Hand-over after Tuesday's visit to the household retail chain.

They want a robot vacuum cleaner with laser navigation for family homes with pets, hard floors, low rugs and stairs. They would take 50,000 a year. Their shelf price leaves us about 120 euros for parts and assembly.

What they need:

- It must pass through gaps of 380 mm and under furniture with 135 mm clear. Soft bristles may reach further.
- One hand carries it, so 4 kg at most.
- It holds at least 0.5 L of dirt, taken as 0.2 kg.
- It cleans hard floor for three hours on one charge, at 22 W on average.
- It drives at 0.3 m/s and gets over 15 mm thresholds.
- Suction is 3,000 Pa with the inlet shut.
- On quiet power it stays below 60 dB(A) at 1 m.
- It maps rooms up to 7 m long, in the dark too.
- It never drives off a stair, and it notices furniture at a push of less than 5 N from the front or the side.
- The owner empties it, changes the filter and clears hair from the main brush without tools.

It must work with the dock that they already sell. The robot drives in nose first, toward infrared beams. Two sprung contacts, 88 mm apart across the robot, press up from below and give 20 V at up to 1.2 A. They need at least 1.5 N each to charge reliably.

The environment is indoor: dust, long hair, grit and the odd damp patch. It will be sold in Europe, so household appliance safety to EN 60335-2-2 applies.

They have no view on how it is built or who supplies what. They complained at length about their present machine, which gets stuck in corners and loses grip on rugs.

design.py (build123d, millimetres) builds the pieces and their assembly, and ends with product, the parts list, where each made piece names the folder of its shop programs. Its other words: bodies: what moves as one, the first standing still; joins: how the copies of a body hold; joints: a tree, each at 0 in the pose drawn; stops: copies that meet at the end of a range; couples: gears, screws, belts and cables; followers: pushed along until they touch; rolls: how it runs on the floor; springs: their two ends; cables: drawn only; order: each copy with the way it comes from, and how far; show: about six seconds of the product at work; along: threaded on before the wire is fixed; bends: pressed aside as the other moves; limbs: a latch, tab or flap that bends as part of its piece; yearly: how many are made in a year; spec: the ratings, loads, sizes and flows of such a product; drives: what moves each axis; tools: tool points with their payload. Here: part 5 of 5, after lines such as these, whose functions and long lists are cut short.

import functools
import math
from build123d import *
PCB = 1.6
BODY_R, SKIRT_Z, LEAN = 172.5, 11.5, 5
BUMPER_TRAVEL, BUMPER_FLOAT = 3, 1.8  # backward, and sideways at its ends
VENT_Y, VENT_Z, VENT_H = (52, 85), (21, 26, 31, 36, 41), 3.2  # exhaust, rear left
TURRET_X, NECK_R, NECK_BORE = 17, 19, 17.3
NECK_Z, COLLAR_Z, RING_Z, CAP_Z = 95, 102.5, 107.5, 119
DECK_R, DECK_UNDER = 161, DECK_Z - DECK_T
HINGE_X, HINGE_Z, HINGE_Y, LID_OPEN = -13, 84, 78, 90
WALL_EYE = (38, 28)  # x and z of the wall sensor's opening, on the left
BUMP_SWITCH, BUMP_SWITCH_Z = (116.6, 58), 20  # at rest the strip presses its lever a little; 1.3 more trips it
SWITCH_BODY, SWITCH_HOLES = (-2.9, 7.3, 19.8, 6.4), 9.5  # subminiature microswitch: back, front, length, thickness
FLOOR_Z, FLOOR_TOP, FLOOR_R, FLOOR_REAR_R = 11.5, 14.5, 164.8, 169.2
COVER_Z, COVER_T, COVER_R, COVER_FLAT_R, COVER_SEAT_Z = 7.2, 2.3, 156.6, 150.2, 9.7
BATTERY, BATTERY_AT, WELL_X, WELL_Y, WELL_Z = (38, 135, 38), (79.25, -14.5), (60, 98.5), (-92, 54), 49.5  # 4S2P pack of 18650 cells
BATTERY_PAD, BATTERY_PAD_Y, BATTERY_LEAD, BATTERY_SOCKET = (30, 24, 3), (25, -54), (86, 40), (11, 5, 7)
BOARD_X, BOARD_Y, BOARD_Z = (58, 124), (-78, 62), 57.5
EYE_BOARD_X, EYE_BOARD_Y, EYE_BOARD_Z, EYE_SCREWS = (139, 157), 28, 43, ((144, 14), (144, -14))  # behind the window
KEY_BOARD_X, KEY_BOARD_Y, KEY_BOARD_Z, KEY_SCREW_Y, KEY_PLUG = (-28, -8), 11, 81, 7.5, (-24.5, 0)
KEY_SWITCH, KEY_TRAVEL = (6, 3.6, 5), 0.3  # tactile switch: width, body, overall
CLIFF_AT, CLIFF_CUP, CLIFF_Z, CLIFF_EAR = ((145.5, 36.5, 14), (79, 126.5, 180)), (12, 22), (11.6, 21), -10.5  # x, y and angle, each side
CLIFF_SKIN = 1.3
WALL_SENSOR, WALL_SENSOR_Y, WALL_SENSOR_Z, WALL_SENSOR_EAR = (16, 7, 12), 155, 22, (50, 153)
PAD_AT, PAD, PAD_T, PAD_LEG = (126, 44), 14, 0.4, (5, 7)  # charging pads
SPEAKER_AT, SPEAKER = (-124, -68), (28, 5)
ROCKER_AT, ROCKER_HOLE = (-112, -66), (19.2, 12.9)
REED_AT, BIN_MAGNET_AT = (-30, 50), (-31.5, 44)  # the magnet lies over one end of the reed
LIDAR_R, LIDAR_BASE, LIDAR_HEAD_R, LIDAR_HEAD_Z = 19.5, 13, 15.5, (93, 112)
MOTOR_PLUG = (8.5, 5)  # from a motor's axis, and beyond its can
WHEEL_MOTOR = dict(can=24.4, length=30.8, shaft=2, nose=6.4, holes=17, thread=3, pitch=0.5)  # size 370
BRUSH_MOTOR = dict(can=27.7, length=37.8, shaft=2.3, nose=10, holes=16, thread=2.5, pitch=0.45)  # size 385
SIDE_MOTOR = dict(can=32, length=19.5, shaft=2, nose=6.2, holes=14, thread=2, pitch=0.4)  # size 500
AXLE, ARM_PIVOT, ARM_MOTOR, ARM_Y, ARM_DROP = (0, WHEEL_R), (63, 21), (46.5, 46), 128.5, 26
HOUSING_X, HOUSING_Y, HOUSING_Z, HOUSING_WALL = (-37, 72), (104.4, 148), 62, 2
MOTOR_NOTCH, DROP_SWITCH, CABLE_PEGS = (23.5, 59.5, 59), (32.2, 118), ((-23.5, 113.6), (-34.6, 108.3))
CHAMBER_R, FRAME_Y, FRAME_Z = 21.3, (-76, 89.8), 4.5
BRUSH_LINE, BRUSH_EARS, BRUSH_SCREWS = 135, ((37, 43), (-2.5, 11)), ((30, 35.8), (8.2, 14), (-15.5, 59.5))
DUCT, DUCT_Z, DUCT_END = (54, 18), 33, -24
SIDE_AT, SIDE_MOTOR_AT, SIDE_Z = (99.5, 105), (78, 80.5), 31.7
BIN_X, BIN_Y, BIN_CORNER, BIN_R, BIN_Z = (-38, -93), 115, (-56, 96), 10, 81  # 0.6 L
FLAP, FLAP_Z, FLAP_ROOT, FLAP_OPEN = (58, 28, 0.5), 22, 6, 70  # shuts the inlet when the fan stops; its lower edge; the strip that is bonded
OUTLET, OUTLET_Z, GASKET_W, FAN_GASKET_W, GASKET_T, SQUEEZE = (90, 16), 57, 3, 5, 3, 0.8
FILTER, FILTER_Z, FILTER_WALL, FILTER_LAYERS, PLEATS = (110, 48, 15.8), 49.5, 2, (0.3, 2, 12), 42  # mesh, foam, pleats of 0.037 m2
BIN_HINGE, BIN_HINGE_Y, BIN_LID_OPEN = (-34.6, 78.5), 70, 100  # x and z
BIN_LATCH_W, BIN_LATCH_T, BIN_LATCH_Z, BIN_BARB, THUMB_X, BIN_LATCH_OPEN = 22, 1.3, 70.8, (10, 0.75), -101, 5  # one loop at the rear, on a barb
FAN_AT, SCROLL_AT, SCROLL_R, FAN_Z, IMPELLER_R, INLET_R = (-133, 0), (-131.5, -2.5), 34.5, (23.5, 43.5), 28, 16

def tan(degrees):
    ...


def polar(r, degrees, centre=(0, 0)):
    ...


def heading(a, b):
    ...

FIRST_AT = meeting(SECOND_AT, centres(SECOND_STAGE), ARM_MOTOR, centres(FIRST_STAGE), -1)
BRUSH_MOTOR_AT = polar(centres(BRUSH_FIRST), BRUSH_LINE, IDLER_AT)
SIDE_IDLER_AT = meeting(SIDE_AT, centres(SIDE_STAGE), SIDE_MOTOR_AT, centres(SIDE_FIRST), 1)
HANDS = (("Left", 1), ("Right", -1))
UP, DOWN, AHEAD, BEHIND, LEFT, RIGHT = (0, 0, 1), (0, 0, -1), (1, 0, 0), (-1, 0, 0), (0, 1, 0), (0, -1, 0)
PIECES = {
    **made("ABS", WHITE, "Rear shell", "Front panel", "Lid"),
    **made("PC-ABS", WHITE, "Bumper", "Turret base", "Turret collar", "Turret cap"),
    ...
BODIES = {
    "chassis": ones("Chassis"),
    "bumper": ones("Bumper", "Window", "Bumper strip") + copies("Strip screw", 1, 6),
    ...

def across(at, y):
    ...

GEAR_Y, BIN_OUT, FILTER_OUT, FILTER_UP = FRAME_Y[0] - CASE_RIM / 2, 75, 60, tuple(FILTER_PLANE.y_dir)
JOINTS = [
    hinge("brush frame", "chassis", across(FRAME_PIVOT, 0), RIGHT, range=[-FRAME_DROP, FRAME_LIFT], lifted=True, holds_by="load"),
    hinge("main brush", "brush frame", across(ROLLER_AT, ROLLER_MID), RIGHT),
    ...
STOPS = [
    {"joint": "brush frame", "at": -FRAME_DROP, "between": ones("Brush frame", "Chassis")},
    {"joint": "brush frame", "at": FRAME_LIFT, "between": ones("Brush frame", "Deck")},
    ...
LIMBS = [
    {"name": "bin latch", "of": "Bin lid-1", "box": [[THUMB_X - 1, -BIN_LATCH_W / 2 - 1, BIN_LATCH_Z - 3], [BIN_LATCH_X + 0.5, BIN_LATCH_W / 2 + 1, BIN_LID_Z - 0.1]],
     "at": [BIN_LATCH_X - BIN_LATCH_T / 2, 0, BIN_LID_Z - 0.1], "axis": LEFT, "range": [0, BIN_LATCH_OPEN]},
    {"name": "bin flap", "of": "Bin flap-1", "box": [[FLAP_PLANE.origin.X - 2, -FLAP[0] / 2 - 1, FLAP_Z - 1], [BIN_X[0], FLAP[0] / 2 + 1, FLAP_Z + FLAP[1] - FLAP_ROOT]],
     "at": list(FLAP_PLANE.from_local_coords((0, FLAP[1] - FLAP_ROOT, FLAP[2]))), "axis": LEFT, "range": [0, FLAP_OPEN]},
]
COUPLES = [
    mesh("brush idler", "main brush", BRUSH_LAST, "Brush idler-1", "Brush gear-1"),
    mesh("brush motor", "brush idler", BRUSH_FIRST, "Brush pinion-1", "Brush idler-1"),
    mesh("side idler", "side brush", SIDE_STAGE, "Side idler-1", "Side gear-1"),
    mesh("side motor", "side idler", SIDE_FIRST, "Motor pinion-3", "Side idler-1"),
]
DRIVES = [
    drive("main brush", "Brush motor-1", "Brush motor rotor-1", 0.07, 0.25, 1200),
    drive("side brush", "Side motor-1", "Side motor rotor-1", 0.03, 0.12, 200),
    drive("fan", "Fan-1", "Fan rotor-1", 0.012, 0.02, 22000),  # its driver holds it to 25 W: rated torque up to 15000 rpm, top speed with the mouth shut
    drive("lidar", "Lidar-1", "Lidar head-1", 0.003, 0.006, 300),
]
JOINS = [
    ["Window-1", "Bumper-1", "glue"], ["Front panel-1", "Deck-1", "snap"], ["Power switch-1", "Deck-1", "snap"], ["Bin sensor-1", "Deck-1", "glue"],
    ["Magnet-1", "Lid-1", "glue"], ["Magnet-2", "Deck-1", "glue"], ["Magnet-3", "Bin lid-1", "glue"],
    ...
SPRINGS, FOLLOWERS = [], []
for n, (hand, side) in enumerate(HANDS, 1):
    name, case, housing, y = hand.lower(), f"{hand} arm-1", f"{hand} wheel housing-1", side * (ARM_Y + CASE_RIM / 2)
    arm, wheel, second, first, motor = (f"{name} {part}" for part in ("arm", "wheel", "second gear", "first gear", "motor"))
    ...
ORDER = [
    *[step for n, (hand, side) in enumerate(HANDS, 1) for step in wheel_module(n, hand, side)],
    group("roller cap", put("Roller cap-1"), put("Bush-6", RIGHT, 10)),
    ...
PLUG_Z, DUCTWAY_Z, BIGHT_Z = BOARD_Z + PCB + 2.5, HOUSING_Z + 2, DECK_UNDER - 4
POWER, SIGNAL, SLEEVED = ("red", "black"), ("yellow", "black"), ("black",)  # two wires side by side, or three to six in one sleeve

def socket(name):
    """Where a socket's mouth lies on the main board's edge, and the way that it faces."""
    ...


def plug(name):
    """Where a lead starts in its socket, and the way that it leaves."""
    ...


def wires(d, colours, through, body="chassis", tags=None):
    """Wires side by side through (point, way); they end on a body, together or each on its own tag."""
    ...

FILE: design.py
def lead(name, d, colours, straight, *corners, tags=None):
    """From a socket straight out, then round corners that leave each wire a radius of over three diameters."""
    (x, y), (ax, ay) = socket(name)
    points = [plug(name)[0], Vector(x + ax * straight, y + ay * straight, PLUG_Z), *map(Vector, corners)]
    ways = [(b - a).normalized() for a, b in zip(points, points[1:])]
    through = [(points[0], ways[0])]
    for corner, before, after in zip(points[1:], ways, ways[1:]):
        reach = (2.55 + 0.55 * len(colours)) * d * tan(before.get_angle(after) / 2)
        through += [(corner - before * reach, before), (corner + after * reach, after)] if reach > 0.05 else []
    return wires(d, colours, through + [(points[-1], ways[-1])], tags=tags)


def loop(name, d, colours, body, *places):
    """From a socket through a slack bight to a body that moves."""
    return wires(d, colours, [plug(name), *[(Vector(at), Vector(way)) for at, way in places]], body)


def to_the_rear(lane, z):
    """Beside the right wheel's housing, between its pegs, and round the bin's bay at height z."""
    y = -99 - lane
    return [(40, y, DUCTWAY_Z), (0.62 * lane - 23.3, y, DUCTWAY_Z), (0.62 * lane - 35, y - 25.5, DUCTWAY_Z), (-62, -124, z), (-87, -123, z), (-102, -106, z)]


WHEEL_PLUG, BRUSH_PLUG, SIDE_PLUG = (polar(MOTOR_PLUG[0], a, at) for a, at in ((heading(FIRST_AT, ARM_MOTOR), ARM_MOTOR), (BRUSH_LINE, BRUSH_MOTOR_AT), (heading(SIDE_MOTOR_AT, SIDE_IDLER_AT), SIDE_MOTOR_AT)))
TAG_X, TAG_TOP, CLIFF_TOP, LIDAR_PLUG_Z, EYE_PLUG_Z = SWITCH_BODY[0] - 2, SWITCH_BODY[3] / 2 + 1.4, CLIFF_Z[1] + CLIFF_SKIN + 3, DECK_UNDER - LIDAR_BASE + 2, EYE_BOARD_Z + PCB + 2.2
ROCKER_TAGS, SPEAKER_TAG = [(ROCKER_AT[0] + dx, ROCKER_AT[1] - 2.4, DUCTWAY_Z) for dx in (3.5, -3.5)], (SPEAKER_AT[0] + 4, SPEAKER_AT[1] - 5)
CABLES = [
    *lead("battery", 2, ("red", "white", "black"), 30, (BATTERY_LEAD[0], -108, BATTERY_LEAD[1]), (BATTERY_LEAD[0], BATTERY_AT[1] - BATTERY[1] / 2 - BATTERY_SOCKET[1], BATTERY_LEAD[1])),
    *lead("switch", 2, ("red", "red"), 23.3, *to_the_rear(2.3, DUCTWAY_Z), (-102, -95, DUCTWAY_Z), (ROCKER_AT[0], -84, DUCTWAY_Z), (ROCKER_AT[0], ROCKER_AT[1] - 2.4, DUCTWAY_Z), tags=ROCKER_TAGS),
    *lead("fan", 2.4, SLEEVED, 19.4, *to_the_rear(-1.6, 59), (-102, -72, 50), (FAN_AT[0], -49, 40), (FAN_AT[0], -49, 19.5), (FAN_AT[0], -19, 19.5)),
    *lead("speaker", 1, SIGNAL, 17, *to_the_rear(-4, 54), (-102, -92, 48), (*SPEAKER_TAG, 35), (*SPEAKER_TAG, FLOOR_TOP + SPEAKER[1])),
    # The deck's leads lie in service loops
    *lead("lidar", 2.4, SLEEVED, 8, (50, -22, BIGHT_Z), (50, -70, BIGHT_Z), (33, -70, BIGHT_Z), (33, -44, BIGHT_Z), (TURRET_X, -44, BIGHT_Z - 3), (TURRET_X, -28, LIDAR_PLUG_Z), (TURRET_X, -LIDAR_R - 3, LIDAR_PLUG_Z)),
    *lead("key", 2.4, SLEEVED, 9, (49, 43, BIGHT_Z), (49, 84, BIGHT_Z), (33, 84, BIGHT_Z), (33, 43, BIGHT_Z), (33, 23, PLUG_Z), (KEY_PLUG[0], 23, PLUG_Z), (*KEY_PLUG, PLUG_Z), (*KEY_PLUG, KEY_BOARD_Z - 2.9)),
    *lead("bin", 1, SIGNAL, 4.5, (53.5, 48, BIGHT_Z), (53.5, 92, BIGHT_Z), (28.5, 92, BIGHT_Z), (28.5, 48, BIGHT_Z), (28.5, 31.5, PLUG_Z), (REED_AT[0], 31.5, PLUG_Z),
          (REED_AT[0], 31.5, DECK_UNDER - 2), (REED_AT[0], REED_AT[1] - 9, DECK_UNDER - 2)),
    *lead("eye", 2.4, SLEEVED, 7.5, (BOARD_X[1] + 7.5, 0, EYE_PLUG_Z), (EYE_BOARD_X[0], 0, EYE_PLUG_Z)),
    *lead("side motor", 1.2, POWER, SIDE_PLUG[1] - BOARD_Y[1], (*SIDE_PLUG, SIDE_Z + SIDE_MOTOR["length"] + MOTOR_PLUG[1])),
    *lead("wall", 2, SLEEVED, 38, (76, 120, DUCTWAY_Z), (76, 138, DUCTWAY_Z), (56, 151, DUCTWAY_Z), (WALL_EYE[0], WALL_SENSOR_Y, 50), (WALL_EYE[0], WALL_SENSOR_Y, WALL_SENSOR_Z + WALL_SENSOR[2])),
    *loop("brush motor", 1.5, POWER, "brush frame", ((12, -13, 57), BEHIND), (across(BRUSH_PLUG, FRAME_Y[0] + BRUSH_MOTOR["length"] + MOTOR_PLUG[1]), RIGHT)),
]
for hand, side in HANDS:
    name, outward, inner, outer = hand.lower(), (0, side, 0), *[(x, side * y) for x, y, _ in CLIFF_AT]
    # Each microswitch is wired to its common tag, under the lever's hinge, and to the normally open one in the middle
    drop_tags = [(DROP_SWITCH[0] + TAG_X + dx, side * (DROP_SWITCH[1] - dy), HOUSING_Z + TAG_TOP + 0.5) for dx, dy in ((0.5, 8), (-0.5, 0))]
    bump_tags = [(BUMP_SWITCH[0] + TAG_X, side * (BUMP_SWITCH[1] + dy), BUMP_SWITCH_Z + TAG_TOP) for dy in (-8, 0)]
    (drop_x, _, drop_z), bump_at, leg = drop_tags[1], (bump_tags[0][0], side * (BUMP_SWITCH[1] - 4)), (PAD_AT[0], side * (PAD_AT[1] - PAD / 2))
    CABLES += [
        *loop(f"{name} wheel", 2.4, SLEEVED, f"{name} arm", ((42, side * 66, PLUG_Z), outward), (across(WHEEL_PLUG, side * (ARM_Y - WHEEL_MOTOR["length"] - MOTOR_PLUG[1])), outward)),
        *lead(f"{name} drop", 1, SIGNAL, BOARD_X[0] - drop_x - 0.5, (drop_x + 0.5, side * 80, drop_z), (drop_x + 0.5, drop_tags[0][1], drop_z), tags=drop_tags),
        *lead(f"{name} bumper", 1, SIGNAL, 7, (BOARD_X[1] + 7, bump_at[1], 46), (*bump_at, 46), (*bump_at, bump_tags[0][2]), tags=bump_tags),
        *lead(f"{name} cliff", 2, SLEEVED, 9, (*inner, 48), (*inner, CLIFF_TOP)),
        *lead(f"{name} side cliff", 2, SLEEVED, 35 + side * 3, (*outer, 46), (*outer, CLIFF_TOP)),
        *lead(f"{name} pad", 1.2, ("red" if side > 0 else "black",), 9, (BOARD_X[1] + 9, socket(f"{name} pad")[0][1], 18.2), (*leg, 18.2), (*leg, COVER_Z - PAD_T + PAD_LEG[1])),
    ]

product = {
    "name": "Robot vacuum cleaner",
    "yearly": 50000,
    "pieces": PIECES,
    "bodies": BODIES,
    "joins": JOINS,
    "joints": JOINTS,
    "stops": STOPS,
    "limbs": LIMBS,
    "couples": COUPLES,
    "followers": FOLLOWERS,
    "springs": SPRINGS,
    "drives": DRIVES,
    "bends": [["Bellows-1", "Bin-1"]],
    # It drives at 0.3 m/s and climbs 15 mm, the height of the bumper's lower edge
    "rolls": {"along": AHEAD, "wheels": [["left wheel", "Tyre-1"], ["right wheel", "Tyre-2"], ["caster roller", "Caster roller-1"]]},
    "tools": [{"on": "Bin-1", "at": [sum(BIN_X) / 2, 0, FILTER_Z], "payload_kg": 0.2}],
    # Rails: 14.4 V (12 to 16.8) from the pack, through a slow 5 A fuse and the 6 A rocker switch: 1.5 A in quiet use, 3.6 A at most, 9.5 A for a moment if all stall.
    #   5 V 3 A from a TPS5430 for lidar and speaker; 3.3 V 2 A from a TLV62569 for controller, mapping computer (Omega2S, with Wi-Fi), gyro, sensors and encoders.
    #   20 V 1.2 A from the dock's pads, through a diode and a BQ24610 charger (1 A, 16.8 V), to the pack's side of the rocker; it has its own thermistor window, end of charge and timer.
    # Wheels: a DRV8871 each, 3.6 A for 1 A at stall; motor and Hall encoder share the "wheel" cable.
    # Main brush (0.95 A rated, 5 A at stall) and side brush (0.4 A): a low-side MOSFET with shunt, diode and resettable 24 V fuse (1.5 and 0.15 A) each; cables "brush motor" and "side motor".
    # Fan: 14.4 V 1.8 A, PWM and tacho to its own driver; cable "fan". Lidar: 5 V, and UART to the mapping computer; cable "lidar". Speaker: PAM8302; cable "speaker".
    # Cliff, wall, dock ("eye") and bin sensors, bumper and wheel-drop switches and the start key: inputs of the STM32, by the cables of those names.
    # No brakes or emergency stop: the rocker cuts all drives; the key, a cliff or a dropped wheel stops them through the controller.
    "cables": CABLES,
    "order": ORDER,
    "show": [
        {"move": {"start key": KEY_TRAVEL}, "seconds": 0.2},
        {"move": {"start key": 0, "lidar": 180, "fan": 360}, "seconds": 0.3},
        {"move": {"roll": 450, "lidar": 1800, "fan": 3600, "main brush": -2880, "side brush": 1440}, "seconds": 2.4, "steady": True},
        {"move": {"bumper": BUMPER_TRAVEL, "lidar": 1980, "fan": 3960, "main brush": -3240, "side brush": 1560}, "seconds": 0.3},
        {"move": {"bumper": 0, "roll": 300, "lidar": 2520, "fan": 5040, "main brush": -3960, "side brush": 2160}, "seconds": 1},
        {"move": {"lid": LID_OPEN}, "seconds": 1},
        {"move": {"bin": BIN_OUT}, "seconds": 0.8},
        {"move": {"bin latch": BIN_LATCH_OPEN}, "seconds": 0.2},
        {"move": {"bin lid": BIN_LID_OPEN}, "seconds": 0.7},
    ],
    "spec": {
        "size": [2 * BODY_R, 2 * BODY_R, CAP_Z],
        "grams": 3300,
        "volts": 14.4,
        "watts": 22,
        "run_hours": 3,
        "flows": [{"of": "air", "bar": 0.03, "in": [DUCT_END + 10, 0, DUCT_Z], "out": [BIN_X[1] + FILTER[2] + 12, 0, FILTER_Z], "open": {"bin flap": FLAP_OPEN}, "bore": 12},
                  {"of": "air", "bar": 0.03, "in": [BIN_X[1] - 12, 0, OUTLET_Z], "out": [-145, sum(VENT_Y) / 2, VENT_Z[2]], "bore": 5}],
    },
}
